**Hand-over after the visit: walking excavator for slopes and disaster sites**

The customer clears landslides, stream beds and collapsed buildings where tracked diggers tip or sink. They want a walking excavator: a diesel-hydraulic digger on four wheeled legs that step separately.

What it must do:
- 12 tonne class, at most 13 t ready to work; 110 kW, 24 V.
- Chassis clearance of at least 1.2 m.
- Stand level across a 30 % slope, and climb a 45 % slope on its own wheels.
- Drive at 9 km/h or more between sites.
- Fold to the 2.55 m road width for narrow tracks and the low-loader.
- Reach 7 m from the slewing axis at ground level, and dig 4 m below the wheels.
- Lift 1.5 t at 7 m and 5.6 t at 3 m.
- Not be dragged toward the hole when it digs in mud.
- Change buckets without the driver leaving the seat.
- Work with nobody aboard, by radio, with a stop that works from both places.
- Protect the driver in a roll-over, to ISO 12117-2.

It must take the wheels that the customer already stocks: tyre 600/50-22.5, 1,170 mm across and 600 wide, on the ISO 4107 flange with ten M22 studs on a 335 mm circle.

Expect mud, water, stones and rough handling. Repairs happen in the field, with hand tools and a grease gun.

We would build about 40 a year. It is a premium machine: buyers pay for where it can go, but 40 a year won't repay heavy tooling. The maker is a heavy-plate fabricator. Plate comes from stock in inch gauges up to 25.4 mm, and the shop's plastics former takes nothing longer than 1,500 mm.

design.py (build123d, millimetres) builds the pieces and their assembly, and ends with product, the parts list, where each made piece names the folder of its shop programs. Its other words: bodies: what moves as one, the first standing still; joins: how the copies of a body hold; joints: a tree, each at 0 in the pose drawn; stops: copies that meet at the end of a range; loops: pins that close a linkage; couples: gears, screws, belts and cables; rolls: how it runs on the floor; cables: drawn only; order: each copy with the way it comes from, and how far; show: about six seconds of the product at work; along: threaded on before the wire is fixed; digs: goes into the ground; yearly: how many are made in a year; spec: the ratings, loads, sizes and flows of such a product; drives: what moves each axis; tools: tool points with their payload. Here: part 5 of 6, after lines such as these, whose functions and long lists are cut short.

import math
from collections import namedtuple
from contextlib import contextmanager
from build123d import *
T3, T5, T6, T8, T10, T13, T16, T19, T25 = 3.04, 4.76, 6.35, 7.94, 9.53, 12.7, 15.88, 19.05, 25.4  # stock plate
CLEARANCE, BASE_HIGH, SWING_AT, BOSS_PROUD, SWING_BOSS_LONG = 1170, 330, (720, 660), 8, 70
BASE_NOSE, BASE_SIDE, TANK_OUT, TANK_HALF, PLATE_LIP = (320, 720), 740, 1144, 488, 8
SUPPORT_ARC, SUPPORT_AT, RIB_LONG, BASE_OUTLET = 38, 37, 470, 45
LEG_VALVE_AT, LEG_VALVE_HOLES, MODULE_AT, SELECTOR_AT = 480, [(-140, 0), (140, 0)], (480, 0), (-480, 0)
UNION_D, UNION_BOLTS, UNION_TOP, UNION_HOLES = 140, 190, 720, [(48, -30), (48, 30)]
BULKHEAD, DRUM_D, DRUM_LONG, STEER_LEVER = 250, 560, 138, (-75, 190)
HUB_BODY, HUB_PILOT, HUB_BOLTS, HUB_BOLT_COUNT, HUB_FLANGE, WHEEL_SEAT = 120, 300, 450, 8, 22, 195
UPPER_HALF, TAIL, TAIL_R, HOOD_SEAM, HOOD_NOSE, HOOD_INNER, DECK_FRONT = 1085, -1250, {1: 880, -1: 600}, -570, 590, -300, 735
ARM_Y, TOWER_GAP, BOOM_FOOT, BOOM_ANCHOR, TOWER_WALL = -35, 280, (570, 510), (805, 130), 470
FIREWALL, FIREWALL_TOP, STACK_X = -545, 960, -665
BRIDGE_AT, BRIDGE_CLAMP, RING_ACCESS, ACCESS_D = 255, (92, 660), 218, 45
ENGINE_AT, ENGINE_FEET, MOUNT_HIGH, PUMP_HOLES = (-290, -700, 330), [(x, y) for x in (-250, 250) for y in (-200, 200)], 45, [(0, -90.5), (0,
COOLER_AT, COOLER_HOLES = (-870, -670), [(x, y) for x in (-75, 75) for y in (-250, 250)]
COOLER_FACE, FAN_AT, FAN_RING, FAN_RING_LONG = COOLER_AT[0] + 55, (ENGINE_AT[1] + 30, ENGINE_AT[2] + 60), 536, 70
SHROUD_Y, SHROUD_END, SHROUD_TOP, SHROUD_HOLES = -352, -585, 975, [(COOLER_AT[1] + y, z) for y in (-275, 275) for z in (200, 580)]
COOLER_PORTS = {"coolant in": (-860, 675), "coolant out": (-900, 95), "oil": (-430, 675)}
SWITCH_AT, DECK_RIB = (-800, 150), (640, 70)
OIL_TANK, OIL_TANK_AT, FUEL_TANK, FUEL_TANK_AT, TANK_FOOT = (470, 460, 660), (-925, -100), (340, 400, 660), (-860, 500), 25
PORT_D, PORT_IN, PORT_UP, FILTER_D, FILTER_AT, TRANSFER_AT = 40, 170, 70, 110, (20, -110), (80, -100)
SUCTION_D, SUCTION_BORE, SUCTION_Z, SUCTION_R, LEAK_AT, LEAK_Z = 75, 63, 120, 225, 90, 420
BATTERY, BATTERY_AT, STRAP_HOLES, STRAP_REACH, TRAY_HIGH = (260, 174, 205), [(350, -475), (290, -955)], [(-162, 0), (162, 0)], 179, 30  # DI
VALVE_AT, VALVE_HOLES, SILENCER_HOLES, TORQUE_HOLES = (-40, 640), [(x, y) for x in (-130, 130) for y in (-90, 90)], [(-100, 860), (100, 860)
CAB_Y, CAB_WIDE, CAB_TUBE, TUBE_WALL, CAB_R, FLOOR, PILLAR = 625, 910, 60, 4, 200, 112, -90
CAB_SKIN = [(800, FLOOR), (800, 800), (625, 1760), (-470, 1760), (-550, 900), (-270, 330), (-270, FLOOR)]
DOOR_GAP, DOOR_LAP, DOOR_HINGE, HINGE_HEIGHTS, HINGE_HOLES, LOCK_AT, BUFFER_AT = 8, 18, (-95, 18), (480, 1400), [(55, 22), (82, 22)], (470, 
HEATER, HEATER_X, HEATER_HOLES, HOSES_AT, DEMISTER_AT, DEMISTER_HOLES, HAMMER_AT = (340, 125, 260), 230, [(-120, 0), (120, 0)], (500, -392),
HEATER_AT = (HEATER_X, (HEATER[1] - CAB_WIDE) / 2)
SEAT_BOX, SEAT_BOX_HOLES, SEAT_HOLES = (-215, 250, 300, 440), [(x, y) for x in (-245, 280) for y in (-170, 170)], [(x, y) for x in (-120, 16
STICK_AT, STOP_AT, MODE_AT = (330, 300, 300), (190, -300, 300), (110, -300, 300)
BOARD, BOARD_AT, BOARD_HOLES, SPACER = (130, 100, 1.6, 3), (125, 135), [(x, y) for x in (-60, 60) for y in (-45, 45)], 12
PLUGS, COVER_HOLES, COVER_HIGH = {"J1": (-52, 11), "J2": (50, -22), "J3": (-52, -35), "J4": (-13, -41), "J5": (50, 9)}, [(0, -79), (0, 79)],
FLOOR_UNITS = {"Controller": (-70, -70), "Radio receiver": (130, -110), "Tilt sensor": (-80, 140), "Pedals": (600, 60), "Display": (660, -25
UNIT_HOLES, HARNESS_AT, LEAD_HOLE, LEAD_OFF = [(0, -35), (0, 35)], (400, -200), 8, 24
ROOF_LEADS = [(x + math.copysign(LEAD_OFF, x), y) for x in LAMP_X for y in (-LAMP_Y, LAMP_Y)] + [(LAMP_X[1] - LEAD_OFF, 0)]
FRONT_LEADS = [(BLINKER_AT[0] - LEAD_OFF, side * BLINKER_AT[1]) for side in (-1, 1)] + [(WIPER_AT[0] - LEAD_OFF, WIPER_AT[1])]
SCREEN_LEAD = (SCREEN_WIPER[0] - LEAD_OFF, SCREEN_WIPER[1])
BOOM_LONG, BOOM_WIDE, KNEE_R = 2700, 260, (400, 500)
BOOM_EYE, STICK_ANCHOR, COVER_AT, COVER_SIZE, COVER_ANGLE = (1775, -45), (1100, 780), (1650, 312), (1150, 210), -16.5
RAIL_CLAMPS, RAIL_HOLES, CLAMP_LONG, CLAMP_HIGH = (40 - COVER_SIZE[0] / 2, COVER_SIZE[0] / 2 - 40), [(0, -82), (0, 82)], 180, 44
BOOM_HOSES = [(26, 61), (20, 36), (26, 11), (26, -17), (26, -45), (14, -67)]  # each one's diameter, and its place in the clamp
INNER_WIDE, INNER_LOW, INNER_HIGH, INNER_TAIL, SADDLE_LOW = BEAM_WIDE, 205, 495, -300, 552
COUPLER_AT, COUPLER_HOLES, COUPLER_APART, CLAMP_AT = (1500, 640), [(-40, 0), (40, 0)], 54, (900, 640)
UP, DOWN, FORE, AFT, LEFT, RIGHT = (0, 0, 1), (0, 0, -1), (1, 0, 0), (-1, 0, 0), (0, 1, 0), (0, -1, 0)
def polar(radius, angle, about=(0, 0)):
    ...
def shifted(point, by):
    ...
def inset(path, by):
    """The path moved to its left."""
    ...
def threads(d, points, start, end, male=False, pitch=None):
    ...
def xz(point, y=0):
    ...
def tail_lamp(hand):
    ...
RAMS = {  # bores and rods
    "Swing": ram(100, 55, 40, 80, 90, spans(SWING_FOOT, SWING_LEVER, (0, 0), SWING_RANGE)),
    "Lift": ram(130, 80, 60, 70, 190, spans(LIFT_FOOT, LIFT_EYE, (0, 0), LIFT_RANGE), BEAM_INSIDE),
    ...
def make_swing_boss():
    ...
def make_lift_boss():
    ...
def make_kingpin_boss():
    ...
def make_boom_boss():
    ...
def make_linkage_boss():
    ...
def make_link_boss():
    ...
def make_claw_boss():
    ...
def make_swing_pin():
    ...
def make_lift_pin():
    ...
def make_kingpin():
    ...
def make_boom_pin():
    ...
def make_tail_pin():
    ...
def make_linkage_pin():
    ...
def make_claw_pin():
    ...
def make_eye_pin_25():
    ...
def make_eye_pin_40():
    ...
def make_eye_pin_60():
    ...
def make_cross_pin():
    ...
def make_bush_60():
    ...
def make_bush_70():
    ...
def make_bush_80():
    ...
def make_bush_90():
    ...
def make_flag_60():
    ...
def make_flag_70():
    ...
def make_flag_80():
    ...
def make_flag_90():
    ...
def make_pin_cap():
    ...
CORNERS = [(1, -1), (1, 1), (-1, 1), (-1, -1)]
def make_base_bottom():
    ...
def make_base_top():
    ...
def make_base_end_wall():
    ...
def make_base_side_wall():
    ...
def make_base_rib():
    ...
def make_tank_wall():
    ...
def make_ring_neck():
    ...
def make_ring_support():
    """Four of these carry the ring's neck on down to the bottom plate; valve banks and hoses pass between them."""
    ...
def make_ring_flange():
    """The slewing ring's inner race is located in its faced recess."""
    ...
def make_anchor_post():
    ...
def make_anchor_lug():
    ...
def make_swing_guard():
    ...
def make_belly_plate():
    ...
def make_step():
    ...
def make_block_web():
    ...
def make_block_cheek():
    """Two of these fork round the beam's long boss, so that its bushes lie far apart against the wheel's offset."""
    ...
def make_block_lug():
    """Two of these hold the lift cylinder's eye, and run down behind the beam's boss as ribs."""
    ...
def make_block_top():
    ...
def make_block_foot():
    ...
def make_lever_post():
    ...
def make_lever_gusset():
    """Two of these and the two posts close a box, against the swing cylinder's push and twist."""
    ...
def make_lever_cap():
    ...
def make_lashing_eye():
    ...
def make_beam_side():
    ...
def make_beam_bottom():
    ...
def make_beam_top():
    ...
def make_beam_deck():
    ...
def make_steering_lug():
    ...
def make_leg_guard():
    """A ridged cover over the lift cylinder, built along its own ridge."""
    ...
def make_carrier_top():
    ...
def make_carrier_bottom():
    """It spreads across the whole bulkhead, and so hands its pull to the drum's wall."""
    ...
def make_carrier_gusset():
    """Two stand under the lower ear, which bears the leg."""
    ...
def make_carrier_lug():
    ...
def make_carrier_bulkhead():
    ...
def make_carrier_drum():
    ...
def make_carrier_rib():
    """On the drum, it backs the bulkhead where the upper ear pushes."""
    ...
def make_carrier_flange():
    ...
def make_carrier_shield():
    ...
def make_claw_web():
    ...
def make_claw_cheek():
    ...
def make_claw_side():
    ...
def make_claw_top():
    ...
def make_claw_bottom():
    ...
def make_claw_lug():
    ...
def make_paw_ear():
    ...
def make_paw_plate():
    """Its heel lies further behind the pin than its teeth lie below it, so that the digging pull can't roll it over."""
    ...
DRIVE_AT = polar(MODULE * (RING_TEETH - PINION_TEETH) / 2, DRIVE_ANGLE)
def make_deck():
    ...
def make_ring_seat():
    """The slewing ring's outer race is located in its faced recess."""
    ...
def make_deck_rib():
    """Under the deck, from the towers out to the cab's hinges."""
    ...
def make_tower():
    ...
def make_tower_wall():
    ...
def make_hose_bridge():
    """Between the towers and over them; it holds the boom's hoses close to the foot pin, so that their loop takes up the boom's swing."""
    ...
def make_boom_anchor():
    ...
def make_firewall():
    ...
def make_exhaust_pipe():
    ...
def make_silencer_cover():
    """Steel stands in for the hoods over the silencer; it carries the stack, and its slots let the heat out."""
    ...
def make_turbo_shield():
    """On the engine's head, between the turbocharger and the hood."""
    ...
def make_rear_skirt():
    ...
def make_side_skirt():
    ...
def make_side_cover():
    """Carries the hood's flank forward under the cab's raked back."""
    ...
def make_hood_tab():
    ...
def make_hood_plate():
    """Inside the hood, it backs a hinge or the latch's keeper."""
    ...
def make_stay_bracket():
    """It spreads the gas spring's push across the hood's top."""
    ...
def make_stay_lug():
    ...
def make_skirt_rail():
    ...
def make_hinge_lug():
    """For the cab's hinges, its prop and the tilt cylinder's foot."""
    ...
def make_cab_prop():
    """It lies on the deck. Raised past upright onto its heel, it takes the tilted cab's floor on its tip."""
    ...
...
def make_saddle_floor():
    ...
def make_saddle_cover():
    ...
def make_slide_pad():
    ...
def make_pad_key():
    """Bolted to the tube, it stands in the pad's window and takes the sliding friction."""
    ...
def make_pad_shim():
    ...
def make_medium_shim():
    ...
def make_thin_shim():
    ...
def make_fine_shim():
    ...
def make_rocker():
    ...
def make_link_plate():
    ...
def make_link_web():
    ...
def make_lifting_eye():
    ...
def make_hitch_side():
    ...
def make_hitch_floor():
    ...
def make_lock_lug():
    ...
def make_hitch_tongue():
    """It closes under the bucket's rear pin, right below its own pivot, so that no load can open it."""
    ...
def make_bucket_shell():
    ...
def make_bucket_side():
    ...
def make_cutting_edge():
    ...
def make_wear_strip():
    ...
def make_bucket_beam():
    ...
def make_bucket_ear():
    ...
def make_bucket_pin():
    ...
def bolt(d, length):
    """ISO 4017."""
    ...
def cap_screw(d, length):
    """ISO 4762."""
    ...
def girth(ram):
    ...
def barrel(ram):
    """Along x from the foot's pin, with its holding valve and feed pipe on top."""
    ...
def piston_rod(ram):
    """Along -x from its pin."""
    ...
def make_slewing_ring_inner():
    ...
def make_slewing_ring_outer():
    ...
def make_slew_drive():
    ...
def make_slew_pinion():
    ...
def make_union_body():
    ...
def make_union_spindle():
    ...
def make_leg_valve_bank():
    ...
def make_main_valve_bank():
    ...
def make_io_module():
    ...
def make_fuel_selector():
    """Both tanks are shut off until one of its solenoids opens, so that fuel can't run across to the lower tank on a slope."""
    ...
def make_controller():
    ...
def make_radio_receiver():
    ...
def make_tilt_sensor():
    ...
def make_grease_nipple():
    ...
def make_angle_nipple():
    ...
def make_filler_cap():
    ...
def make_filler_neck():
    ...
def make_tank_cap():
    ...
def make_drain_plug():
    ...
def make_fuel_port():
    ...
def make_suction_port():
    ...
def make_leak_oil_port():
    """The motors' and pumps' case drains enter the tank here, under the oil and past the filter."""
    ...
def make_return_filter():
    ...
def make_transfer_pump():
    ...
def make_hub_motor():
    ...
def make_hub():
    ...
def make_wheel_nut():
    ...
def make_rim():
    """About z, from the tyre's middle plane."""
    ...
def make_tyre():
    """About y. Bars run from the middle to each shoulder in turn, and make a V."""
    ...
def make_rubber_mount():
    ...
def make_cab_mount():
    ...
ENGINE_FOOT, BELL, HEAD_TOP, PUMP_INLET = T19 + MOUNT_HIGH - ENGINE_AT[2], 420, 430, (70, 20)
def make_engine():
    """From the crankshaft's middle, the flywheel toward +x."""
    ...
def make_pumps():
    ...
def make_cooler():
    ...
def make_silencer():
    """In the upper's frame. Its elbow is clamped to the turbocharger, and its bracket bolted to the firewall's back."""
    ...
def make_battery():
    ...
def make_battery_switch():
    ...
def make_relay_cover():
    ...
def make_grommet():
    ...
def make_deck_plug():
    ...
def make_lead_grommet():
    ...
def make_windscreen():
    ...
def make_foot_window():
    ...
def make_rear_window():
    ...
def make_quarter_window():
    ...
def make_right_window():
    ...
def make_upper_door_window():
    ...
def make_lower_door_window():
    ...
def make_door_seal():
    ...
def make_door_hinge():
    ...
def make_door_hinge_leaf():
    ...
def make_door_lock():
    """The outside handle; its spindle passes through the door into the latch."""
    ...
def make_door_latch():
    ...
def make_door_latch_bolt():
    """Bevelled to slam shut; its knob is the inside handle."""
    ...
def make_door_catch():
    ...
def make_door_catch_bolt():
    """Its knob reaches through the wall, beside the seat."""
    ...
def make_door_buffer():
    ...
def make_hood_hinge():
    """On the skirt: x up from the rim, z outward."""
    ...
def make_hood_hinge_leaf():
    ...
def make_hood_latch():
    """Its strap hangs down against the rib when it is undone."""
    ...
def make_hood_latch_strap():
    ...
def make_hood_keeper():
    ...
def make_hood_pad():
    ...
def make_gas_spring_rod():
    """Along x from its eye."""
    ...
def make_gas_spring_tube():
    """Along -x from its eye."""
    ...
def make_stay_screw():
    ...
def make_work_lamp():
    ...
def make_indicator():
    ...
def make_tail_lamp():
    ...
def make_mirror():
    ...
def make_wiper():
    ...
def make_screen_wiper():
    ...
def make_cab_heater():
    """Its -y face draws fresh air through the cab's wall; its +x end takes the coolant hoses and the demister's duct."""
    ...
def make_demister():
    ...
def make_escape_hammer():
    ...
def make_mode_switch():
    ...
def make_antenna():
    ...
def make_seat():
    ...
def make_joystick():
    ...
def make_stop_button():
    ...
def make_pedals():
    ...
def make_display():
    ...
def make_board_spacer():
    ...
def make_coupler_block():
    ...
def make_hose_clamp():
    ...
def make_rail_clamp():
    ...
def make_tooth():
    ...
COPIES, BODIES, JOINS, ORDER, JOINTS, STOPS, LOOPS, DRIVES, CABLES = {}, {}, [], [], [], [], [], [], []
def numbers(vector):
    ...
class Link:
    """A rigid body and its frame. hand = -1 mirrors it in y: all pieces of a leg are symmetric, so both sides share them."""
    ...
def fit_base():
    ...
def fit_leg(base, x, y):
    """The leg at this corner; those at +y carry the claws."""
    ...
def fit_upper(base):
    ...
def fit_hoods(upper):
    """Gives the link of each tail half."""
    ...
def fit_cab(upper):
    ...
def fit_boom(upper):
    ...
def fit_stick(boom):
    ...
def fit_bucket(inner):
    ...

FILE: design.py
# ================================================================ hoses and cables: sizes and routes, but for those on the arm
def lay(d, *legs, finish="black rubber"):
    """Each leg is a link and points in its frame. A point may end with its direction; the others follow their neighbours."""
    stops = [(link, Vector(link.point(p[:3])), p[3:]) for link, *points in legs for p in points]
    runs = [(b[1] - a[1]).normalized() for a, b in zip(stops, stops[1:])]
    ways = [numbers((p + q).normalized()) for p, q in zip([runs[0], *runs], [*runs, runs[-1]])]
    CABLES.append({"d": d, "finish": finish, "through": [[link.body, numbers(at), link.way(given[0]) if given else way] for (link, at, given), way in zip(stops, ways)]})


def port(barrel_link, face, side):
    """The last leg of a hose: into a face of a cylinder's holding valve."""
    ram = barrel_link.ram
    size, x, z = ram.bore / 100, ram.neck + 0.45 * ram.bore, girth(ram) + 0.15 * ram.bore
    return barrel_link, {"rear": (x - 35 * size, side * 20 * size, z, FORE), "front": (x + 35 * size, side * 25 * size, z, AFT), "top": (x, side * 18 * size, z + 15 * size, DOWN),
                         "side": (x, side * 35 * size, z, (0, -side, 0))}[face]


def alongside(path, by, y):
    return [xz(point, y) for point in inset(path, by)]


def lay_leg(base, x, y, block, beam, carrier, rams, claw_ram):
    quarter = Link("base", base.frame * Rot(0, 0, 90 - 90 * x), x * y)
    swing_ram, lift_ram, steer_ram = rams
    face = LEG_VALVE_AT + 60

    def out(section, z):
        """From the valve bank, out of the base's open corner. From the bank's middle outward, a leg's sections are swing, claw, lift, steering and wheel."""
        return quarter, (40 * section + 20, face, min(z, 135), (1, 1, 0)), (330, face + 45, z), (490, 530, z), (565, 620, z)

    def through_beam(across_by, lower=0):
        return ((block, (10, across_by - 205, 0 - lower), (70, across_by - 75, -140 - lower), (230, across_by, -190)),
                (beam, (140, across_by, -115), (850, across_by, -385), (1015, across_by, -490, (0.5, 0, -1))),
                (carrier, (across_by - 125, -45, -135), (-20 - across_by, 70, -165), (-across_by, BULKHEAD + 10, -160, LEFT), (-across_by, BULKHEAD + 110, -math.sqrt(HUB_BODY**2 - across_by**2) - 1, (0, 1, 0.8))))

    lay(8, (base, (MODULE_AT[0] - 92, y * 15, 45, AFT), (250, y * 120, 45)), (quarter, (175, 290, 40), (225, 385, 35), (290, 490, 35), (490, 530, 35), (565, 620, 35)), *through_beam(0, -15))
    lay(14, out(4, 104), *through_beam(46))  # the wheel motor's case drain
    lay(10, out(4, 44), *through_beam(-44))  # and its gear shift
    for side in (-1, 1):
        lay(22, out(4, 72 + 13 * side), *through_beam(21 * side))
        lay(14, out(3, 117 + 9 * side), (block, (-10, -240, 20 + 9 * side), (20, -80 + 12 * side, -120), (100, 170, -150 + 9 * side)), (beam, (110, 275, -125 + 9 * side), (400, 250, -140 + 9 * side)), port(steer_ram, "rear", -side))
        lay(16, out(2, 210 + 10 * side), (block, (40, -230, 200 + 10 * side), (330, -195, 190 + 10 * side)), (lift_ram, (660, 45 * side + 25, 75), (520, 42 * side, 98, AFT)), port(lift_ram, "front", side))
        lay(14, (quarter, (20, face - 120, 100 + 12 * side, (1, -1, 0)), (170, 385, 130 + 10 * side), (280, 410, 150 + 10 * side), (431, 400, 165 + 10 * side, (1, -0.4, 0)), (590 + 10 * side, 250, 210), (640 + 10 * side, 200 + 10 * side, BASE_HIGH, UP),
                 (715, 225 + 10 * side, 400), (815, 240 + 10 * side, 405, FORE), (965, 238 + 10 * side, 472, (1, -0.4, 0))), (swing_ram, (125 + 12 * side, -35, 76, (-0.4, 1, 0.4))))
        if claw_ram:
            lay(14, out(1, 160 + 9 * side), (block, (30, -245, 120 + 9 * side)), (beam, (60, -235, 70 + 9 * side), (850, -125, -290 + 9 * side)),
                (carrier, (-20, -190, 330 + 9 * side), (170, -90 + 20 * side, 440)), (claw_ram, (30, 18 * side, 130)), port(claw_ram, "rear", side))


def lay_base(base):
    for turn in (0, 180):
        half = base.on(Rot(0, 0, turn))
        for side in (-1, 1):
            lay(24, (half, (22 * side, 66, 200, LEFT), (60 * side, LEG_VALVE_AT - 60, 60, LEFT)))  # work oil
            lay(24, (half, (35 * side, 60, 260, LEFT), (180 * side, LEG_VALVE_AT - 60, 60, LEFT)))  # travel oil
        lay(18, (half, (0, 70, 165, LEFT), (0, LEG_VALVE_AT - 60, 50, LEFT)))  # case drains
        lay(10, (half, (0, 70, 300, LEFT), (100, LEG_VALVE_AT - 60, 115, LEFT)))  # load sense
    nipple, (x, _) = BASE_SIDE - T13 - 55, SELECTOR_AT
    lay(16, (base, (-nipple, 0, T19 + BASE_OUTLET, FORE), (x - 35, 0, T19 + BASE_OUTLET, FORE)))  # fuel, from each tank to the selector and on to the union
    lay(16, (base, (nipple, 0, T19 + BASE_OUTLET, AFT), (550, 0, 105), (330, -10, 115), (0, -30, 100), (x + 35, -28, 55, AFT)))
    lay(16, (base, (x + 35, 0, 70, FORE), (-260, 0, 150), (-UNION_D / 2, 0, 230, FORE)))
    lay(6, (base, (MODULE_AT[0] - 92, 25, 40, AFT), (0, 40, 40), (x + 18, 28, 100, AFT)))
    for side in (-1, 1):
        lay(12, (base, (MODULE_AT[0] - 92, 35 * side, 45, AFT), (230, 190 * side, 90), (140, (LEG_VALVE_AT - 15) * side, 170, (0, side, 0))))
    lay(12, (base, (0, 0, BASE_HIGH - 190, DOWN), (90, 0, 55), (MODULE_AT[0] - 92, 0, 45, FORE)))


VALVE_TOP, VALVE_LOW = VALVE_AT[1] + 70, VALVE_AT[1] - 70


def on_switch(y, z, way=AFT):
    return HOOD_NOSE - T10 - 60, SWITCH_AT[0] + y, SWITCH_AT[1] + z, way


def lay_upper(upper, boom_ram, tilt_ram):
    tank, outlet = OIL_TANK_AT[0] + OIL_TANK[0] / 2, OIL_TANK_AT[1] + OIL_PORTS["Suction port"][1] - 90
    start, end = (tank + 60 + SUCTION_R, outlet), (ENGINE_AT[0] + BELL + PUMP_INLET[0] - SUCTION_R, ENGINE_AT[1] + PUMP_INLET[1])
    lay(SUCTION_D, (upper, *((*polar(SUCTION_R, angle, about), SUCTION_Z, (*polar(1, angle + turn), 0)) for about, turn, angles in ((start, 90, (180, 210, 240, 270)), (end, -90, (90, 60, 30, 0))) for angle in angles)))
    leak = lambda y, z: (tank + 60, OIL_TANK_AT[1] + LEAK_AT + y, LEAK_Z + z, AFT)
    lay(16, (upper, (DRIVE_AT[0] - 72, DRIVE_AT[1], 400, AFT), leak(0, 15)))  # case drains: slew motor,
    lay(20, (upper, (-50, -49, 70, (-1, -1, 0)), (-150, -148, 110), (-330, -148, 190), (-440, -70, 370), (-540, 5, 402, AFT), leak(18, -15)))  # wheel motors,
    lay(20, (upper, (230, -632, 410, LEFT), (130, -450, 340), (-150, -365, 215), (-480, -372, 215), (-600, -315, 235), (-610, -180, 320), (-625, -130, 385), (tank + 38, OIL_TANK_AT[1] + LEAK_AT - 35, LEAK_Z, LEFT)))  # pumps
    lay(12, (upper, (280, -632, 400, LEFT), (170, -400, 262), (75, -184, 228), (-85, -120, 365), (-330, -150, 470), (-410, -160, VALVE_LOW, UP)))  # load sense: the main bank's to the pump,
    lay(12, (upper, (-60, 36, 125, (-1, 0.6, 0)), (-150, 88, 190), (-340, 92, 350), (-410, 110, VALVE_LOW, UP)))  # and the legs' to the main bank
    lay(32, (upper, (190, -632, 330, LEFT), (130, -400, 240), (70, -184, 200), (-90, -135, 330), (-340, -130, 420), (-440, -120, VALVE_LOW, UP)))  # work pump
    lay(28, (upper, (-480, -80, VALVE_LOW, DOWN), (-560, -90, 435), (-630, -220, 480), (-660, SHROUD_Y, 580, (0, -1, 0.5)), (-715, -415, 645), (COOLER_FACE, *COOLER_PORTS["oil"], AFT)))  # return, by the cooler
    lay(28, (upper, (-880, -620, 709, UP), (-885, -530, 815, LEFT), (-900, -400, 765), (*shifted(OIL_TANK_AT, shifted(FILTER_AT, (0, -85))), LID_TOP + 48, LEFT)))  # into the filter
    lay(14, (upper, (-635, 470, 95, FORE), (-550, 330, 150), (-580, 100, 170), (-585, -300, 190), (-530, -450, 250), (-480, -540, 300, RIGHT)))  # fuel
    lay(14, (upper, (-62, 33, 50, (-1, 0.5, 0)), (-150, 85, 90), (-400, 70, 200), (-540, 40, 420, AFT), (-660, 130, 560), (-720, 290, 860), (*shifted(FUEL_TANK_AT, TRANSFER_AT), LID_TOP + 120, DOWN)))  # fuel from the base
    lay(38, (upper, (-570, -760, 730, AFT), (COOLER_FACE, *COOLER_PORTS["coolant in"], AFT)))  # coolant
    lay(38, (upper, (-590, -820, 220, (-1, -0.4, -0.5)), (COOLER_FACE, *COOLER_PORTS["coolant out"], AFT)))
    for side in (-1, 1):
        lay(26, (upper, (410 + 30 * side, -632, 340, LEFT), (300 + 30 * side, -420, 300), (190 + 18 * side, -250, 205), (120 + 25 * side, -150, 175), (20, -67, 95 + 20 * side, (-0.7, 0.7, -0.2))))  # travel pump
        lay(20, (upper, (-410, -34 + 22 * side, VALVE_LOW, DOWN), (-298, -34 + 22 * side, 462, FORE)))  # slew motor
        lay(22, (upper, (-465 + 25 * side, 70, VALVE_LOW, DOWN), (-330, 72, 400 + 15 * side), (-140, 72, 270 + 15 * side), (-38, 58, 100 + 18 * side, (0.7, -0.4, -0.5))))  # to the legs
        lay(12, (upper, (-470 + 20 * side, 115, VALVE_LOW, DOWN), (-475 + 15 * side, 145, 475 - 10 * side), (-540, 167, 410 - 10 * side, (-1, 0, -0.7)), (-740, 167, 310 - 10 * side), (-790, 205 + 8 * side, 220)), port(tilt_ram, "top", -side))
        lay(26, (upper, (-465 + 25 * side, -190, VALVE_TOP, UP), (-290, -186, 860 + 15 * side), (-20, -240, 740 + 15 * side), (300, -256, 580 + 15 * side), (760, -262, 520 + 15 * side)),
            (boom_ram, (310 + 28 * side, 250, 40), (210 + 25 * side, 195, 102), (188 + 25 * side, 52.5, 110, RIGHT)))
    plus, minus = ([(at[0] + x, at[1] + 62, T19 + T3 + BATTERY[2] + 18) for at in BATTERY_AT] for x in (-100, 100))
    lay(12, (upper, (*plus[0], UP), (290, -520, 430), (440, -720, 460), (440, -840, 370), (*minus[1], DOWN)))
    lay(12, (upper, (*plus[1], UP), (260, -875, 320), (400, -852, 250), on_switch(-35, 0, FORE)), finish="red rubber")
    lay(12, (upper, on_switch(-10, -25), (380, -850, 110), (190, -855, 110), (120, -890, 200), (90, -955, 330), (-20, -945, 310), (-100, -915, 300, AFT)), finish="red rubber")
    lay(12, (upper, (*minus[0], UP), (490, -370, 270), (520, -350, T19, DOWN)))


def lay_cab(upper, cab, tails):
    floor = cab.on(Pos(0, 0, FLOOR))
    plug = lambda unit, long, z, y=0: (FLOOR_UNITS[unit][0] + long / 2 + 22, FLOOR_UNITS[unit][1] + y, z)
    to_board = lambda name, by=0: [(*shifted(shifted(BOARD_AT, PLUGS[name]), (by, 0)), z, DOWN) for z in (COVER_HIGH + 15, SPACER + 14)]
    from_board = lambda name, by=0: [(*point[:3], UP) for point in to_board(name, by)[::-1]]
    to_controller = lambda y: (*controller(y)[:3], (-1, 0, -1))
    console, radio = (*STOP_AT[:2], SEAT_BOX[2] + 185), plug("Radio receiver", 110, 28)
    controller = lambda y: (*plug("Controller", 150, 32, y), (1, 0, 1))

    def from_deck(k):
        """Under the floor, up through its hole, and in under the seat."""
        return ((upper, (110 + 16 * k, 128, 175), (180 + 16 * k, 150, 80), (290 + 14 * k, 290, 56)),
                (floor, (*polar(19, 60 * k, HARNESS_AT), 0, UP), (310, -275, 60 + 13 * k), (170, -215, 85 + 13 * k)))

    def from_fuse(k):
        return upper, on_switch(20, 20 * k), (485, -690, 175 + 12 * k), (510, -590, 265 + 12 * k), (330, -400, 290 + 12 * k), (150 + 12 * k, -290, 235), (150 + 12 * k, -100, 235)

    lay(12, from_fuse(0), *from_deck(0), (floor, (100, 60, 125), *to_board("J1")), finish="red rubber")
    lay(10, from_fuse(1), *from_deck(4), (floor, (85, -150, 130), to_controller(-46)), finish="red rubber")  # lamps and wiper
    lay(12, (upper, (0, 0, 220, UP), (70, 50, 262)), *from_deck(1), (floor, (140, 50, 125), *to_board("J5")))  # valve rail to the slip ring
    lay(6, (upper, (8, -8, 220, UP), (75, 40, 275)), *from_deck(5), (floor, (85, -110, 140), to_controller(-18)))  # CAN to the slip ring
    lay(12, (upper, (-345, 100, 640, FORE), (-100, 70, 480), (120, 60, 280)), *from_deck(2), (floor, (70, -130, 100), to_controller(-36)))  # main bank's solenoids
    lay(10, (upper, (-60, -540, 400, LEFT), (20, -360, 250), (110, -184, 232), (170, 30, 225)), *from_deck(3), (floor, (75, -115, 120), to_controller(-25)))  # engine and tail
    lay(8, (floor, *from_board("J3"), (65, 50, 110), to_controller(45)))  # control rail
    lay(8, (floor, *from_board("J2"), (120, 80, 150), (70, 10, 110), to_controller(37)))  # valve rail to the controller's outputs
    key, lever = (*MODE_AT[:2], console[2]), (MODE_AT[0], STICK_AT[1], console[2])
    lay(6, (floor, *from_board("J4", -3), (140, -60, 170), (170, -260, 260), (*console, UP)))  # the stop loop: out to the button, on to the mode switch,
    lay(6, (floor, (console[0], console[1] + 10, console[2], DOWN), (150, -290, 375, AFT), (key[0], key[1] + 10, key[2], UP)))
    lay(6, (floor, (*key, DOWN), (100, -270, 250), (90, 0, 195), (100, 270, 250), (*lever, UP)))  # and back by the safety lever,
    lay(6, (floor, (lever[0] + 10, *lever[1:], DOWN), (120, 270, 230), (120, 190, 140), *to_board("J4", 3)))
    lay(6, (floor, (key[0] + 10, *key[1:], DOWN), (190, -250, 220), (238, -150, 90), (radio[0], radio[1] - 15, radio[2], AFT)))  # or by the radio's stop contact
    lay(6, (floor, (radio[0], radio[1] + 20, radio[2], FORE), (232, -40, 70), (170, 50, 130), *to_board("J4")))
    lay(6, (floor, controller(-3), (85, -150, 195), (95, -265, 270), (key[0] - 10, *key[1:], UP)))  # the mode switch's second pole
    front = HEATER_X + HEATER[0] / 2
    lay(6, (floor, controller(-58), (45, -230, 70), (90, HEATER_AT[1] + HEATER[1] / 2, 60, RIGHT)))  # the heater's blower, duct and coolant
    lay(45, (floor, (front, HEATER_AT[1], 215, FORE), (620, -385, 270), (735, -366, 520)), (cab.on(FRONT_HIGH), (DEMISTER_AT[0] - 200, DEMISTER_AT[1], -T3 - 25, FORE)))
    for side in (-1, 1):
        lay(20, (floor, (front, HEATER_AT[1] + 12 * side, 145, FORE), (HOSES_AT[0] + 8, HOSES_AT[1] + 12 * side, 45, DOWN), (HOSES_AT[0] - 4, HOSES_AT[1] + 12 * side, -3, (-0.5, 0, -1))),
            (upper, (420, 215 + 12 * side, 45), (300, 175 + 12 * side, 55), (225 + 12 * side, 140, 120), (205 + 12 * side, 90, 185), (215 + 12 * side, -190, 160 + 8 * side), (100 + 12 * side, -380, 200), (-20, -440, 400 + 15 * side),
             (-120, -540, 500 + 15 * side, RIGHT)))
    lay(6, (floor, controller(7), (100, -150, 190), (160, -265, 270), (console[0] - 10, *console[1:], UP)))  # the button's second contact
    lay(6, (floor, controller(30), (110, -30, 90), (225, -70, 70), (*radio, AFT)))
    lay(6, (floor, controller(52), (50, 50, 60), (10, 125, 40), (*plug("Tilt sensor", 60, 20), AFT)))
    lay(6, (floor, controller(15), (120, -130, 150), (230, -250, 150), (480, -260, 20), (FLOOR_UNITS["Display"][0] - 30, FLOOR_UNITS["Display"][1], 12, FORE)))
    lay(6, (floor, controller(0), (120, -140, 165), (240, -245, 165), (450, -120, 20), (FLOOR_UNITS["Pedals"][0] - 90, 0, 12, FORE)))
    for side in (-1, 1):
        lay(6, (floor, controller(-10), (90, 120 * side - 40, 200), (200, 270 * side, 280), (STICK_AT[0], side * STICK_AT[1], SEAT_BOX[2] + 186, UP)))
    roof, ceiling = CAB_SKIN[2][1], (-10, -350, CAB_SKIN[2][1] - 80)
    lay(10, (floor, controller(-52), (30, -240, 90), (-20, -365, 260)), (cab, (-25, -370, roof - 200), (*ceiling, (1, 1, 1))))
    for x, y in ROOF_LEADS:
        lay(5, (cab, (*ceiling, (1, 1, 0.3)), ((x + ceiling[0]) / 2, (y + ceiling[1]) / 2 + 50, roof - 90), (x, y, roof - 25, UP), (x, y, roof + 8, UP), (x - math.copysign(LEAD_OFF - 16, x), y, roof + 17, (-math.copysign(1, x), 0, 0))))
    for x, y in FRONT_LEADS:
        lay(5, (floor, (FLOOR_UNITS["Display"][0] + 30, FLOOR_UNITS["Display"][1], 16, (1, 0, 0.5)), (750, -y * 0.9, 90)), (cab.on(FRONT_LOW), (x - 40, y, -55), (x, y, -20, UP), (x, y, 5, UP), (x + LEAD_OFF - 16, y, 14, FORE)))
    lay(5, (floor, (FLOOR_UNITS["Display"][0] + 30, FLOOR_UNITS["Display"][1], 16, (1, 0, 0.5)), (765, 0, 40), (772, 320, 110), (775, 360, 300, UP), (775, 372, 620, UP)),
        (cab.on(FRONT_HIGH * Pos(*SCREEN_LEAD)), (-40, 0, -55), (0, 0, -20, UP), (0, 0, 5, UP), (LEAD_OFF - 16, 0, 14, FORE)))
    for hand, rest in ((-1, [(-1120, -343, 150, AFT), (-1195, -380, 150), (-1195, -480, 220)]), (1, [(-1150, -341, 280, AFT), (-1198, -290, 300, LEFT), (-1195, 140, 330, LEFT)])):
        lay(5, (upper, (-60, -540, 380, LEFT), (-330, -370, 300), (-570, -341, 290, AFT), (-830, -341, 280, AFT), *rest), (tails[hand].on(tail_lamp(hand)), (LEAD_OFF, 0, -30), (LEAD_OFF, 0, 0, UP)))
    pump = shifted(FUEL_TANK_AT, TRANSFER_AT)
    lay(5, (upper, (-60, -540, 370, LEFT), (-330, -365, 320), (-560, -325, 330), (-620, -100, 420), (-650, 150, 600), (-730, 310, 770), (pump[0], pump[1] - 32, LID_TOP + 80, LEFT)))


LOOP = [(110, -70), (380, -320), (830, -320), (950, 0), (760, 260), (570, 510)]  # the slack that the telescope takes up: the first four in the stick's frame, the rest in the inner tube's
FOOT_LOOP = [(-230, 1180), (545, 850), (830, 570)]  # the slack that the boom takes up: its back in the upper's frame, the rest in the boom's


def lay_arm(upper, boom, stick, inner, hitch, telescope_ram, stick_ram, lock_ram, bucket_ram):
    """Six hoses run up each side of the boom: stick, telescope, bucket, two for tools, and the hitch's lock."""
    cover, bridge = [polar(along, COVER_ANGLE, COVER_AT) for along in (RAIL_CLAMPS[0] - 45, RAIL_CLAMPS[1] + 45)], BRIDGE_AT - CLAMP_HIGH / 2
    for side in (-1, 1):
        y = side * (BOOM_WIDE + CLAMP_HIGH) / 2

        def to_the_bridge(k):
            across_by = side * (BRIDGE_CLAMP[0] + BOOM_HOSES[k][1])
            return (upper.on(Pos(0, ARM_Y, 0)), (-500 + 45 * (k % 2), side * (100 - 40 * (k // 2)), VALVE_TOP, UP), (-310, 0.8 * across_by, 870), (-110, across_by, 770), (5, across_by, 595), (115, across_by, 530, FORE),
                    (200, across_by, 565), *((bridge, across_by, BRIDGE_CLAMP[1] + z, UP) for z in (-18, 18)), (120, across_by, 860 - BOOM_HOSES[k][1] / 3), xz(shifted(FOOT_LOOP[0], (-BOOM_HOSES[k][1], 0)), (across_by + y) / 2))

        def up_the_boom(k):
            by = BOOM_HOSES[k][1]
            return to_the_bridge(k), (boom, *alongside([*FOOT_LOOP[1:], *cover], by, y)[:2], *((*p, xz(polar(1, COVER_ANGLE))) for p in alongside(cover, by, y)))

        def round_the_loop(k):
            by, out = (-26, 26, 0, 0)[k - 2], side * (195 + (0, 0, 8, -14)[k - 2])
            return (boom, (2450, side * 185, 80 + by)), (stick, *alongside(LOOP, by, out)[:4]), (inner, *alongside(LOOP, by, out)[4:])

        lay(26, to_the_bridge(0), (boom, (560, y, 960), (950, side * 175, 930), (1165, side * 150, 850)), port(stick_ram, "side", side))
        lay(20, *up_the_boom(1), (boom, (2450, side * 190, 150)), (stick, (-50, side * 200, 200), (-210, side * 200, 370), (-500, side * 200, 420), (-630, side * 150, 490), (-545, side * 30, 495, (1, -side * 0.4, -0.5))), port(telescope_ram, "top", side))
        lay(26, *up_the_boom(2), *round_the_loop(2), (inner, (540, side * 205, 760), (610, side * 170, 890)), port(bucket_ram, "side", side))
        for k in (3, 4):
            z = COUPLER_AT[1] + COUPLER_APART / 2 * (-1) ** k
            clamped = [(CLAMP_AT[0] + x, side * (INNER_WIDE / 2 + 20), z, FORE) for x in (-20, 20)]
            lay(26, *up_the_boom(k), *round_the_loop(k), (inner, (640, side * 175, z + 30), *clamped, (1200, side * 150, z), (COUPLER_AT[0] - 22, side * (INNER_WIDE / 2 + T13 + 37), z, FORE)))
        lay(14, *up_the_boom(5), *round_the_loop(5), (inner, (700, side * 200, 660), (1300, side * 175, 560), (1640, side * 175, 460), (1980, side * 185, 180), (2260, side * 195, 60)),
            (hitch, (90, side * 200, 10), (190, side * 140, 135), (210, side * 35, 60)), port(lock_ram, "top", side))


def fit_machine():
    base = fit_base()
    for x, y in CORNERS:
        fit_leg(base, x, y)
    upper = fit_upper(base)
    cab, tilt_ram = fit_cab(upper)
    boom, boom_ram = fit_boom(upper)
    stick, inner, stick_rams = fit_stick(boom)
    hitch, tool_rams = fit_bucket(inner)
    tails = fit_hoods(upper)
    lay_base(base)
    lay_upper(upper, boom_ram, tilt_ram)
    lay_cab(upper, cab, tails)
    lay_arm(upper, boom, stick, inner, hitch, *stick_rams, *tool_rams)
    return hitch


HITCH = fit_machine()


def placed(name, piece):
    return [place * piece for place in COPIES[name]]


if __name__ == "__main__":
    assembly = Compound(children=[
        *placed("Swing boss", make_swing_boss()),  # Swing boss
        *placed("Lift boss", make_lift_boss()),  # Lift boss
        *placed("Kingpin boss", make_kingpin_boss()),  # Kingpin boss
        *placed("Boom boss", make_boom_boss()),  # Boom boss
        *placed("Linkage boss", make_linkage_boss()),  # Linkage boss
        *placed("Link boss", make_link_boss()),  # Link boss
        *placed("Claw boss", make_claw_boss()),  # Claw boss
        *placed("Swing pin", make_swing_pin()),  # Swing pin
        *placed("Lift pin", make_lift_pin()),  # Lift pin
        *placed("Kingpin", make_kingpin()),  # Kingpin
        *placed("Boom pin", make_boom_pin()),  # Boom pin
        *placed("Tail pin", make_tail_pin()),  # Tail pin
        *placed("Linkage pin", make_linkage_pin()),  # Linkage pin
        *placed("Claw pin", make_claw_pin()),  # Claw pin
        *placed("Eye pin 25", make_eye_pin_25()),  # Eye pin 25
        *placed("Eye pin 40", make_eye_pin_40()),  # Eye pin 40
        *placed("Eye pin 60", make_eye_pin_60()),  # Eye pin 60
        *placed("Cross pin", make_cross_pin()),  # Cross pin
        *placed("Bush 60", make_bush_60()),  # Bush 60
        *placed("Bush 70", make_bush_70()),  # Bush 70
        *placed("Bush 80", make_bush_80()),  # Bush 80
        *placed("Bush 90", make_bush_90()),  # Bush 90
        *placed("Flag 60", make_flag_60()),  # Flag 60
        *placed("Flag 70", make_flag_70()),  # Flag 70
        *placed("Flag 80", make_flag_80()),  # Flag 80
        *placed("Flag 90", make_flag_90()),  # Flag 90
        *placed("Pin cap", make_pin_cap()),  # Pin cap
        *placed("Base bottom", make_base_bottom()),  # Base bottom
        *placed("Base top", make_base_top()),  # Base top
        *placed("Base end wall", make_base_end_wall()),  # Base end wall
        *placed("Base side wall", make_base_side_wall()),  # Base side wall
        *placed("Base rib", make_base_rib()),  # Base rib
        *placed("Tank wall", make_tank_wall()),  # Tank wall
        *placed("Ring neck", make_ring_neck()),  # Ring neck
        *placed("Ring support", make_ring_support()),  # Ring support
        *placed("Ring flange", make_ring_flange()),  # Ring flange
        *placed("Anchor post", make_anchor_post()),  # Anchor post
        *placed("Anchor lug", make_anchor_lug()),  # Anchor lug
        *placed("Swing guard", make_swing_guard()),  # Swing guard
        *placed("Belly plate", make_belly_plate()),  # Belly plate
        *placed("Step", make_step()),  # Step
        *placed("Block web", make_block_web()),  # Block web
        *placed("Block cheek", make_block_cheek()),  # Block cheek
        *placed("Block lug", make_block_lug()),  # Block lug
        *placed("Block top", make_block_top()),  # Block top
        *placed("Block foot", make_block_foot()),  # Block foot
        *placed("Lever post", make_lever_post()),  # Lever post
        *placed("Lever gusset", make_lever_gusset()),  # Lever gusset
        *placed("Lever cap", make_lever_cap()),  # Lever cap
        *placed("Lashing eye", make_lashing_eye()),  # Lashing eye
        *placed("Beam side", make_beam_side()),  # Beam side
        *placed("Beam bottom", make_beam_bottom()),  # Beam bottom
        *placed("Beam top", make_beam_top()),  # Beam top
        *placed("Beam deck", make_beam_deck()),  # Beam deck
        *placed("Steering lug", make_steering_lug()),  # Steering lug
        *placed("Leg guard", make_leg_guard()),  # Leg guard
        *placed("Carrier top", make_carrier_top()),  # Carrier top
        *placed("Carrier bottom", make_carrier_bottom()),  # Carrier bottom
        *placed("Carrier gusset", make_carrier_gusset()),  # Carrier gusset
        *placed("Carrier lug", make_carrier_lug()),  # Carrier lug
        *placed("Carrier bulkhead", make_carrier_bulkhead()),  # Carrier bulkhead
        *placed("Carrier drum", make_carrier_drum()),  # Carrier drum
        *placed("Carrier rib", make_carrier_rib()),  # Carrier rib
        *placed("Carrier flange", make_carrier_flange()),  # Carrier flange
        *placed("Carrier shield", make_carrier_shield()),  # Carrier shield
        *placed("Claw web", make_claw_web()),  # Claw web
        *placed("Claw cheek", make_claw_cheek()),  # Claw cheek
        *placed("Claw side", make_claw_side()),  # Claw side
        *placed("Claw top", make_claw_top()),  # Claw top
        *placed("Claw bottom", make_claw_bottom()),  # Claw bottom
        *placed("Claw lug", make_claw_lug()),  # Claw lug
        *placed("Paw ear", make_paw_ear()),  # Paw ear
        *placed("Paw plate", make_paw_plate()),  # Paw plate
        *placed("Deck", make_deck()),  # Deck
        *placed("Ring seat", make_ring_seat()),  # Ring seat
        *placed("Deck rib", make_deck_rib()),  # Deck rib
        *placed("Tower", make_tower()),  # Tower
        *placed("Tower wall", make_tower_wall()),  # Tower wall
        *placed("Hose bridge", make_hose_bridge()),  # Hose bridge
        *placed("Boom anchor", make_boom_anchor()),  # Boom anchor
        *placed("Firewall", make_firewall()),  # Firewall
        *placed("Exhaust pipe", make_exhaust_pipe()),  # Exhaust pipe
        *placed("Silencer cover", make_silencer_cover()),  # Silencer cover
        *placed("Turbo shield", make_turbo_shield()),  # Turbo shield
        *placed("Rear skirt", make_rear_skirt()),  # Rear skirt
        *placed("Side skirt", make_side_skirt()),  # Side skirt
        *placed("Side cover", make_side_cover()),  # Side cover
        *placed("Hood tab", make_hood_tab()),  # Hood tab
        *placed("Hood plate", make_hood_plate()),  # Hood plate
        *placed("Stay bracket", make_stay_bracket()),  # Stay bracket
        *placed("Stay lug", make_stay_lug()),  # Stay lug
        *placed("Skirt rail", make_skirt_rail()),  # Skirt rail
        *placed("Hinge lug", make_hinge_lug()),  # Hinge lug
        *placed("Cab prop", make_cab_prop()),  # Cab prop
        *placed("Fan shroud", make_fan_shroud()),  # Fan shroud
        *placed("Fan ring", make_fan_ring()),  # Fan ring
        *placed("Torque arm", make_torque_arm()),  # Torque arm
        *placed("Oil tank floor", make_oil_tank_floor()),  # Oil tank floor
        *placed("Oil tank front", make_oil_tank_front()),  # Oil tank front
        *placed("Oil tank wall", make_oil_tank_wall()),  # Oil tank wall
        *placed("Oil tank lid", make_oil_tank_lid()),  # Oil tank lid
        *placed("Fuel tank floor", make_fuel_tank_floor()),  # Fuel tank floor
        *placed("Fuel tank wall", make_fuel_tank_wall()),  # Fuel tank wall
        *placed("Fuel tank lid", make_fuel_tank_lid()),  # Fuel tank lid
        *placed("Battery tray", make_battery_tray()),  # Battery tray
        *placed("Battery strap", make_battery_strap()),  # Battery strap
        *placed("Engine hood", make_engine_hood()),  # Engine hood
        *placed("Left tail hood", make_left_tail_hood()),  # Left tail hood

        *placed("Right tail hood", make_right_tail_hood()),  # Right tail hood
        *placed("Cab hoop", make_cab_hoop()),  # Cab hoop
        *placed("Cab rail", make_cab_rail()),  # Cab rail
        *placed("Cab pillar", make_cab_pillar()),  # Cab pillar
        *placed("Cab floor", make_cab_floor()),  # Cab floor
        *placed("Cab foot", make_cab_foot()),  # Cab foot
        *placed("Cab runner", make_cab_runner()),  # Cab runner
        *placed("Cab front", make_cab_front()),  # Cab front
        *placed("Cab roof", make_cab_roof()),  # Cab roof
        *placed("Cab back", make_cab_back()),  # Cab back
        *placed("Cab left wall", make_cab_left_wall()),  # Cab left wall
        *placed("Cab right wall", make_cab_right_wall()),  # Cab right wall
        *placed("Door", make_door()),  # Door
        *placed("Door rib", make_door_rib()),  # Door rib
        *placed("Door striker", make_door_striker()),  # Door striker
        *placed("Door keeper", make_door_keeper()),  # Door keeper
        *placed("Roof rail", make_roof_rail()),  # Roof rail
        *placed("Tilt lug", make_tilt_lug()),  # Tilt lug
        *placed("Seat box", make_seat_box()),  # Seat box
        *placed("Seat brace", make_seat_brace()),  # Seat brace
        *placed("Guard frame", make_guard_frame()),  # Guard frame
        *placed("Guard bar", make_guard_bar()),  # Guard bar
        *placed("Guard upright", make_guard_upright()),  # Guard upright
        *placed("Guard post", make_guard_post()),  # Guard post
        *placed("Relay board", make_relay_board()),  # Relay board
        *placed("Boom side", make_boom_side()),  # Boom side
        *placed("Boom top", make_boom_top()),  # Boom top
        *placed("Boom bottom", make_boom_bottom()),  # Boom bottom
        *placed("Boom lug", make_boom_lug()),  # Boom lug
        *placed("Stick anchor", make_stick_anchor()),  # Stick anchor
        *placed("Hose cover", make_hose_cover()),  # Hose cover
        *placed("Boom eye", make_boom_eye()),  # Boom eye
        *placed("Outer side", make_outer_side()),  # Outer side
        *placed("Outer top", make_outer_top()),  # Outer top
        *placed("Outer bottom", make_outer_bottom()),  # Outer bottom
        *placed("Outer end", make_outer_end()),  # Outer end
        *placed("Collar plate", make_collar_plate()),  # Collar plate
        *placed("Collar side", make_collar_side()),  # Collar side
        *placed("Stick cheek", make_stick_cheek()),  # Stick cheek
        *placed("Inner side", make_inner_side()),  # Inner side
        *placed("Saddle cheek", make_saddle_cheek()),  # Saddle cheek
        *placed("Inner top", make_inner_top()),  # Inner top
        *placed("Inner bottom", make_inner_bottom()),  # Inner bottom
        *placed("Telescope lug", make_telescope_lug()),  # Telescope lug
        *placed("Saddle floor", make_saddle_floor()),  # Saddle floor
        *placed("Saddle cover", make_saddle_cover()),  # Saddle cover
        *placed("Slide pad", make_slide_pad()),  # Slide pad
        *placed("Pad key", make_pad_key()),  # Pad key
        *placed("Pad shim", make_pad_shim()),  # Pad shim
        *placed("Medium shim", make_medium_shim()),  # Medium shim
        *placed("Thin shim", make_thin_shim()),  # Thin shim
        *placed("Fine shim", make_fine_shim()),  # Fine shim
        *placed("Rocker", make_rocker()),  # Rocker
        *placed("Link plate", make_link_plate()),  # Link plate
        *placed("Link web", make_link_web()),  # Link web
        *placed("Lifting eye", make_lifting_eye()),  # Lifting eye
        *placed("Hitch side", make_hitch_side()),  # Hitch side
        *placed("Hitch floor", make_hitch_floor()),  # Hitch floor
        *placed("Lock lug", make_lock_lug()),  # Lock lug
        *placed("Hitch tongue", make_hitch_tongue()),  # Hitch tongue
        *placed("Bucket shell", make_bucket_shell()),  # Bucket shell
        *placed("Bucket side", make_bucket_side()),  # Bucket side
        *placed("Cutting edge", make_cutting_edge()),  # Cutting edge
        *placed("Wear strip", make_wear_strip()),  # Wear strip
        *placed("Bucket beam", make_bucket_beam()),  # Bucket beam
        *placed("Bucket ear", make_bucket_ear()),  # Bucket ear
        *placed("Bucket pin", make_bucket_pin()),  # Bucket pin
        *placed("Slewing ring inner", make_slewing_ring_inner()),  # Slewing ring inner
        *placed("Slewing ring outer", make_slewing_ring_outer()),  # Slewing ring outer
        *placed("Slew drive", make_slew_drive()),  # Slew drive
        *placed("Slew pinion", make_slew_pinion()),  # Slew pinion
        *placed("Union body", make_union_body()),  # Union body
        *placed("Union spindle", make_union_spindle()),  # Union spindle
        *placed("Leg valve bank", make_leg_valve_bank()),  # Leg valve bank
        *placed("Main valve bank", make_main_valve_bank()),  # Main valve bank
        *placed("IO module", make_io_module()),  # IO module
        *placed("Fuel selector", make_fuel_selector()),  # Fuel selector
        *placed("Controller", make_controller()),  # Controller
        *placed("Radio receiver", make_radio_receiver()),  # Radio receiver
        *placed("Tilt sensor", make_tilt_sensor()),  # Tilt sensor
        *placed("Grease nipple", make_grease_nipple()),  # Grease nipple
        *placed("Angle nipple", make_angle_nipple()),  # Angle nipple
        *placed("Filler cap", make_filler_cap()),  # Filler cap
        *placed("Filler neck", make_filler_neck()),  # Filler neck
        *placed("Tank cap", make_tank_cap()),  # Tank cap
        *placed("Drain plug", make_drain_plug()),  # Drain plug
        *placed("Fuel port", make_fuel_port()),  # Fuel port
        *placed("Suction port", make_suction_port()),  # Suction port
        *placed("Leak oil port", make_leak_oil_port()),  # Leak oil port
        *placed("Return filter", make_return_filter()),  # Return filter
        *placed("Transfer pump", make_transfer_pump()),  # Transfer pump
        *placed("Hub motor", make_hub_motor()),  # Hub motor
        *placed("Hub", make_hub()),  # Hub
        *placed("Wheel nut", make_wheel_nut()),  # Wheel nut
        *placed("Rim", make_rim()),  # Rim
        *placed("Tyre", make_tyre()),  # Tyre
        *placed("Rubber mount", make_rubber_mount()),  # Rubber mount
        *placed("Cab mount", make_cab_mount()),  # Cab mount
        *placed("Engine", make_engine()),  # Engine
        *placed("Pumps", make_pumps()),  # Pumps
        *placed("Cooler", make_cooler()),  # Cooler
        *placed("Silencer", make_silencer()),  # Silencer
        *placed("Battery", make_battery()),  # Battery
        *placed("Battery switch", make_battery_switch()),  # Battery switch
        *placed("Relay cover", make_relay_cover()),  # Relay cover
        *placed("Grommet", make_grommet()),  # Grommet
        *placed("Deck plug", make_deck_plug()),  # Deck plug
        *placed("Lead grommet", make_lead_grommet()),  # Lead grommet
        *placed("Windscreen", make_windscreen()),  # Windscreen
        *placed("Foot window", make_foot_window()),  # Foot window
        *placed("Rear window", make_rear_window()),  # Rear window
        *placed("Quarter window", make_quarter_window()),  # Quarter window
        *placed("Right window", make_right_window()),  # Right window
        *placed("Upper door window", make_upper_door_window()),  # Upper door window
        *placed("Lower door window", make_lower_door_window()),  # Lower door window
        *placed("Door seal", make_door_seal()),  # Door seal
        *placed("Door hinge", make_door_hinge()),  # Door hinge
        *placed("Door hinge leaf", make_door_hinge_leaf()),  # Door hinge leaf
        *placed("Door lock", make_door_lock()),  # Door lock
        *placed("Door latch", make_door_latch()),  # Door latch
        *placed("Door latch bolt", make_door_latch_bolt()),  # Door latch bolt
        *placed("Door catch", make_door_catch()),  # Door catch
        *placed("Door catch bolt", make_door_catch_bolt()),  # Door catch bolt
        *placed("Door buffer", make_door_buffer()),  # Door buffer
        *placed("Hood hinge", make_hood_hinge()),  # Hood hinge
        *placed("Hood hinge leaf", make_hood_hinge_leaf()),  # Hood hinge leaf
        *placed("Hood latch", make_hood_latch()),  # Hood latch
        *placed("Hood latch strap", make_hood_latch_strap()),  # Hood latch strap
        *placed("Hood keeper", make_hood_keeper()),  # Hood keeper
        *placed("Hood pad", make_hood_pad()),  # Hood pad
        *placed("Gas spring rod", make_gas_spring_rod()),  # Gas spring rod
        *placed("Gas spring tube", make_gas_spring_tube()),  # Gas spring tube
        *placed("Stay screw", make_stay_screw()),  # Stay screw
        *placed("Work lamp", make_work_lamp()),  # Work lamp
        *placed("Indicator", make_indicator()),  # Indicator
        *placed("Tail lamp", make_tail_lamp()),  # Tail lamp
        *placed("Mirror", make_mirror()),  # Mirror
        *placed("Wiper", make_wiper()),  # Wiper
        *placed("Screen wiper", make_screen_wiper()),  # Screen wiper
        *placed("Cab heater", make_cab_heater()),  # Cab heater
        *placed("Demister", make_demister()),  # Demister
        *placed("Escape hammer", make_escape_hammer()),  # Escape hammer
        *placed("Mode switch", make_mode_switch()),  # Mode switch
        *placed("Antenna", make_antenna()),  # Antenna
        *placed("Seat", make_seat()),  # Seat
        *placed("Joystick", make_joystick()),  # Joystick
        *placed("Stop button", make_stop_button()),  # Stop button
        *placed("Pedals", make_pedals()),  # Pedals
        *placed("Display", make_display()),  # Display
        *placed("Board spacer", make_board_spacer()),  # Board spacer
        *placed("Coupler block", make_coupler_block()),  # Coupler block
        *placed("Hose clamp", make_hose_clamp()),  # Hose clamp
        *placed("Rail clamp", make_rail_clamp()),  # Rail clamp
        *placed("Tooth", make_tooth()),  # Tooth
        *placed("Swing cylinder barrel", barrel(RAMS["Swing"])),  # Swing cylinder barrel
        *placed("Swing cylinder rod", piston_rod(RAMS["Swing"])),  # Swing cylinder rod
        *placed("Lift cylinder barrel", barrel(RAMS["Lift"])),  # Lift cylinder barrel
        *placed("Lift cylinder rod", piston_rod(RAMS["Lift"])),  # Lift cylinder rod
        *placed("Steering cylinder barrel", barrel(RAMS["Steering"])),  # Steering cylinder barrel
        *placed("Steering cylinder rod", piston_rod(RAMS["Steering"])),  # Steering cylinder rod
        *placed("Claw cylinder barrel", barrel(RAMS["Claw"])),  # Claw cylinder barrel
        *placed("Claw cylinder rod", piston_rod(RAMS["Claw"])),  # Claw cylinder rod
        *placed("Boom cylinder barrel", barrel(RAMS["Boom"])),  # Boom cylinder barrel
        *placed("Boom cylinder rod", piston_rod(RAMS["Boom"])),  # Boom cylinder rod
        *placed("Stick cylinder barrel", barrel(RAMS["Stick"])),  # Stick cylinder barrel
        *placed("Stick cylinder rod", piston_rod(RAMS["Stick"])),  # Stick cylinder rod
        *placed("Telescope cylinder barrel", barrel(RAMS["Telescope"])),  # Telescope cylinder barrel
        *placed("Telescope cylinder rod", piston_rod(RAMS["Telescope"])),  # Telescope cylinder rod
        *placed("Bucket cylinder barrel", barrel(RAMS["Bucket"])),  # Bucket cylinder barrel
        *placed("Bucket cylinder rod", piston_rod(RAMS["Bucket"])),  # Bucket cylinder rod
        *placed("Lock cylinder barrel", barrel(RAMS["Lock"])),  # Lock cylinder barrel
        *placed("Lock cylinder rod", piston_rod(RAMS["Lock"])),  # Lock cylinder rod
        *placed("Tilt cylinder barrel", barrel(RAMS["Tilt"])),  # Tilt cylinder barrel
        *placed("Tilt cylinder rod", piston_rod(RAMS["Tilt"])),  # Tilt cylinder rod
        *placed("Bolt M6x16", bolt(6, 16)),  # Bolt M6x16
        *placed("Bolt M8x12", bolt(8, 12)),  # Bolt M8x12
        *placed("Bolt M8x16", bolt(8, 16)),  # Bolt M8x16
        *placed("Bolt M8x20", bolt(8, 20)),  # Bolt M8x20
        *placed("Bolt M8x25", bolt(8, 25)),  # Bolt M8x25
        *placed("Bolt M8x30", bolt(8, 30)),  # Bolt M8x30
        *placed("Bolt M8x40", bolt(8, 40)),  # Bolt M8x40
        *placed("Bolt M8x50", bolt(8, 50)),  # Bolt M8x50
        *placed("Bolt M8x55", bolt(8, 55)),  # Bolt M8x55
        *placed("Bolt M8x60", bolt(8, 60)),  # Bolt M8x60
        *placed("Bolt M10x12", bolt(10, 12)),  # Bolt M10x12
        *placed("Bolt M10x16", bolt(10, 16)),  # Bolt M10x16
        *placed("Bolt M10x20", bolt(10, 20)),  # Bolt M10x20
        *placed("Bolt M10x25", bolt(10, 25)),  # Bolt M10x25
        *placed("Bolt M12x25", bolt(12, 25)),  # Bolt M12x25
        *placed("Bolt M12x30", bolt(12, 30)),  # Bolt M12x30
        *placed("Bolt M12x35", bolt(12, 35)),  # Bolt M12x35
        *placed("Bolt M12x40", bolt(12, 40)),  # Bolt M12x40
        *placed("Bolt M16x45", bolt(16, 45)),  # Bolt M16x45
        *placed("Bolt M20x50", bolt(20, 50)),  # Bolt M20x50
        *placed("Cap screw M3x6", cap_screw(3, 6)),  # Cap screw M3x6
        *placed("Cap screw M12x35", cap_screw(12, 35)),  # Cap screw M12x35
        *placed("Cap screw M16x40", cap_screw(16, 40)),  # Cap screw M16x40
        *placed("Cap screw M20x45", cap_screw(20, 45)),  # Cap screw M20x45
        *placed("Cap screw M20x55", cap_screw(20, 55)),  # Cap screw M20x55
        *placed("Cap screw M20x110", cap_screw(20, 110)),  # Cap screw M20x110
    ])

WHITE, DARK, GREY, WHITE_PLASTIC, ZINC, CHROME = "#c9cad2 paint", "#2b2f42 paint", "#6a6e7c paint", "#c9cad2 plastic", "zinc steel", "chrome"
PIN_STEEL, BRONZE, WEAR_STEEL = "alloy steel 42CrMo4", "phosphor bronze", "wear steel 450 HB"
SLEWING_RING = "ball slewing ring bearing, 800 race, hardened internal gear module 10 x 66, 90 wide, sealed"
SLEW_DRIVE = "slew drive: axial piston hydraulic motor, planetary gearbox 25:1 with pinion module 10 x 17, 12400 N m, spring-applied brake 14000 N m"
ROTARY_UNION = "rotary union, 7 passages, 400 bar, with slip ring for 24 V 30 A and CAN"
HUB_DRIVE = "wheel drive: two-speed hydraulic piston motor 41/15 cm3 with shift and case drain ports, planetary gearbox 50:1, 13000 N m, spring-applied brake, speed sensor"
WHEEL, HINGE = "wheel: tyre 600/50-22.5 with chevron bars on a rim 20 x 22.5", "door hinge 12, weld-on and bolt-on"
LATCH, CATCH = "slam latch with sprung bolt and inside handle", "hold-open door catch with sprung bolt and inside release knob"
HOOD_HINGE, HOOD_LATCH = "bolt-on hood hinge 70, pin 8", "rubber draw latch with T-handle on its bracket, pulls 120 N"
GAS_SPRING = "gas spring 22/10, 450 stroke, 1040 long, 150 N, with eyes and a safety lock at full length"
SHROUD_THREADS = [{"male": False, "d": 8, "pitch": 1.25, "from": [55, y - COOLER_AT[1], z - T19], "to": [39, y - COOLER_AT[1], z - T19]} for y, z in SHROUD_HOLES]
FOOT_THREAD, STEM_THREAD = threads(8, [(0, 0)], 0, 16), threads(12, [(0, 0)], 0, -16, True)
PUMP_THREADS = [{"male": False, "d": 16, "pitch": 2, "from": [BELL, y, z], "to": [BELL - 30, y, z]} for z, y in PUMP_HOLES]
SILENCER_THREADS = [{"male": False, "d": 10, "pitch": 1.5, "from": [FIREWALL, y + ARM_Y, z], "to": [FIREWALL - 20, y + ARM_Y, z]} for y, z in SILENCER_HOLES]
HINGE_THREADS = [{"male": False, "d": 8, "pitch": 1.25, "from": [x, DOOR_GAP - DOOR_HINGE[1], z], "to": [x, DOOR_GAP - DOOR_HINGE[1] - 7, z]} for x, z in HINGE_HOLES]
SEAT_THREADS = threads(10, SEAT_HOLES, 0, 24) + threads(12, [(STICK_AT[0], side * STICK_AT[1]) for side in (-1, 1)] + [STOP_AT[:2], MODE_AT[:2]], STICK_AT[2], STICK_AT[2] - 20)
RAM_KG = {"Swing": (19, 9), "Lift": (36, 27), "Steering": (11, 7), "Claw": (19, 14), "Boom": (84, 68), "Stick": (64, 80), "Telescope": (58, 74), "Bucket": (39, 35), "Lock": (2, 1), "Tilt": (5, 3)}


def made(name, finish, material="structural steel S355"):
    return {name: {"folder": name.lower().replace(" ", "_"), "material": material, "finish": finish}}


def bought(what, finish, kg, tapped=None, material="steel"):
    return {"bought": what, "finish": finish, "material": material, "grams": round(kg * 1000), **({"threads": tapped} if tapped else {})}


def glazing(what):
    return {"bought": f"toughened safety glass 5 mm, {what}", "finish": "clear", "material": "glass"}


def cylinder(kind):
    ram = RAMS[kind]
    what = f"hydraulic cylinder {ram.bore}/{ram.rod} x {ram.stroke} stroke, 300 bar, cushioned, greased eyes, holding valve"
    paint = WHITE if kind in ("Boom", "Stick", "Telescope", "Bucket", "Lock") else DARK
    return {f"{kind} cylinder barrel": bought(what, paint, RAM_KG[kind][0]), f"{kind} cylinder rod": bought(what, CHROME, RAM_KG[kind][1])}


def both_rear(axis, value):
    return {f"rear {side} {axis}": value for side in ("left", "right")}


def held_between(*moves):
    """Each axis stays where it was last put, on its holding valve or brake."""
    pose = {drive["joint"]: 0 for drive in DRIVES if "wheel" not in drive["joint"]}
    return [{"move": (pose := {**pose, **move}), "seconds": seconds} for seconds, move in moves]


product = {
    "name": "Walking mountain excavator, 12 t, diesel-hydraulic",
    "yearly": 40,
    "pieces": {
        **made("Swing boss", DARK),
        **made("Lift boss", DARK),
        **made("Kingpin boss", DARK),
        **made("Boom boss", WHITE),
        **made("Linkage boss", WHITE),
        **made("Link boss", WHITE),
        **made("Claw boss", DARK),
        **made("Swing pin", CHROME, PIN_STEEL),
        **made("Lift pin", CHROME, PIN_STEEL),
        **made("Kingpin", CHROME, PIN_STEEL),
        **made("Boom pin", CHROME, PIN_STEEL),
        **made("Tail pin", CHROME, PIN_STEEL),
        **made("Linkage pin", CHROME, PIN_STEEL),
        **made("Claw pin", CHROME, PIN_STEEL),
        **made("Eye pin 25", ZINC, PIN_STEEL),
        **made("Eye pin 40", ZINC, PIN_STEEL),
        **made("Eye pin 60", ZINC, PIN_STEEL),
        **made("Cross pin", ZINC, PIN_STEEL),
        **made("Bush 60", "bronze", BRONZE),
        **made("Bush 70", "bronze", BRONZE),
        **made("Bush 80", "bronze", BRONZE),
        **made("Bush 90", "bronze", BRONZE),
        **made("Flag 60", WHITE),
        **made("Flag 70", DARK),
        **made("Flag 80", GREY),
        **made("Flag 90", DARK),
        **made("Pin cap", WHITE),
        **made("Base bottom", DARK),
        **made("Base top", DARK),
        **made("Base end wall", DARK),
        **made("Base side wall", DARK),
        **made("Base rib", DARK),
        **made("Tank wall", DARK),
        **made("Ring neck", DARK),
        **made("Ring support", DARK),
        **made("Ring flange", DARK),
        **made("Anchor post", DARK),
        **made("Anchor lug", DARK),
        **made("Swing guard", DARK),
        **made("Belly plate", DARK),
        **made("Step", DARK),
        **made("Block web", DARK),
        **made("Block cheek", DARK),
        **made("Block lug", DARK),
        **made("Block top", DARK),
        **made("Block foot", DARK),
        **made("Lever post", DARK),
        **made("Lever gusset", DARK),
        **made("Lever cap", DARK),
        **made("Lashing eye", DARK),
        **made("Beam side", DARK),
        **made("Beam bottom", DARK),
        **made("Beam top", DARK),
        **made("Beam deck", DARK),
        **made("Steering lug", DARK),
        **made("Leg guard", DARK),
        **made("Carrier top", DARK),
        **made("Carrier bottom", DARK),
        **made("Carrier gusset", DARK),
        **made("Carrier lug", DARK),
        **made("Carrier bulkhead", DARK),
        **made("Carrier drum", DARK),
        **made("Carrier rib", DARK),
        **made("Carrier flange", DARK),
        **made("Carrier shield", DARK),
        **made("Claw web", DARK),
        **made("Claw cheek", DARK),
        **made("Claw side", DARK),
        **made("Claw top", DARK),
        **made("Claw bottom", DARK),
        **made("Claw lug", DARK),
        **made("Paw ear", DARK),
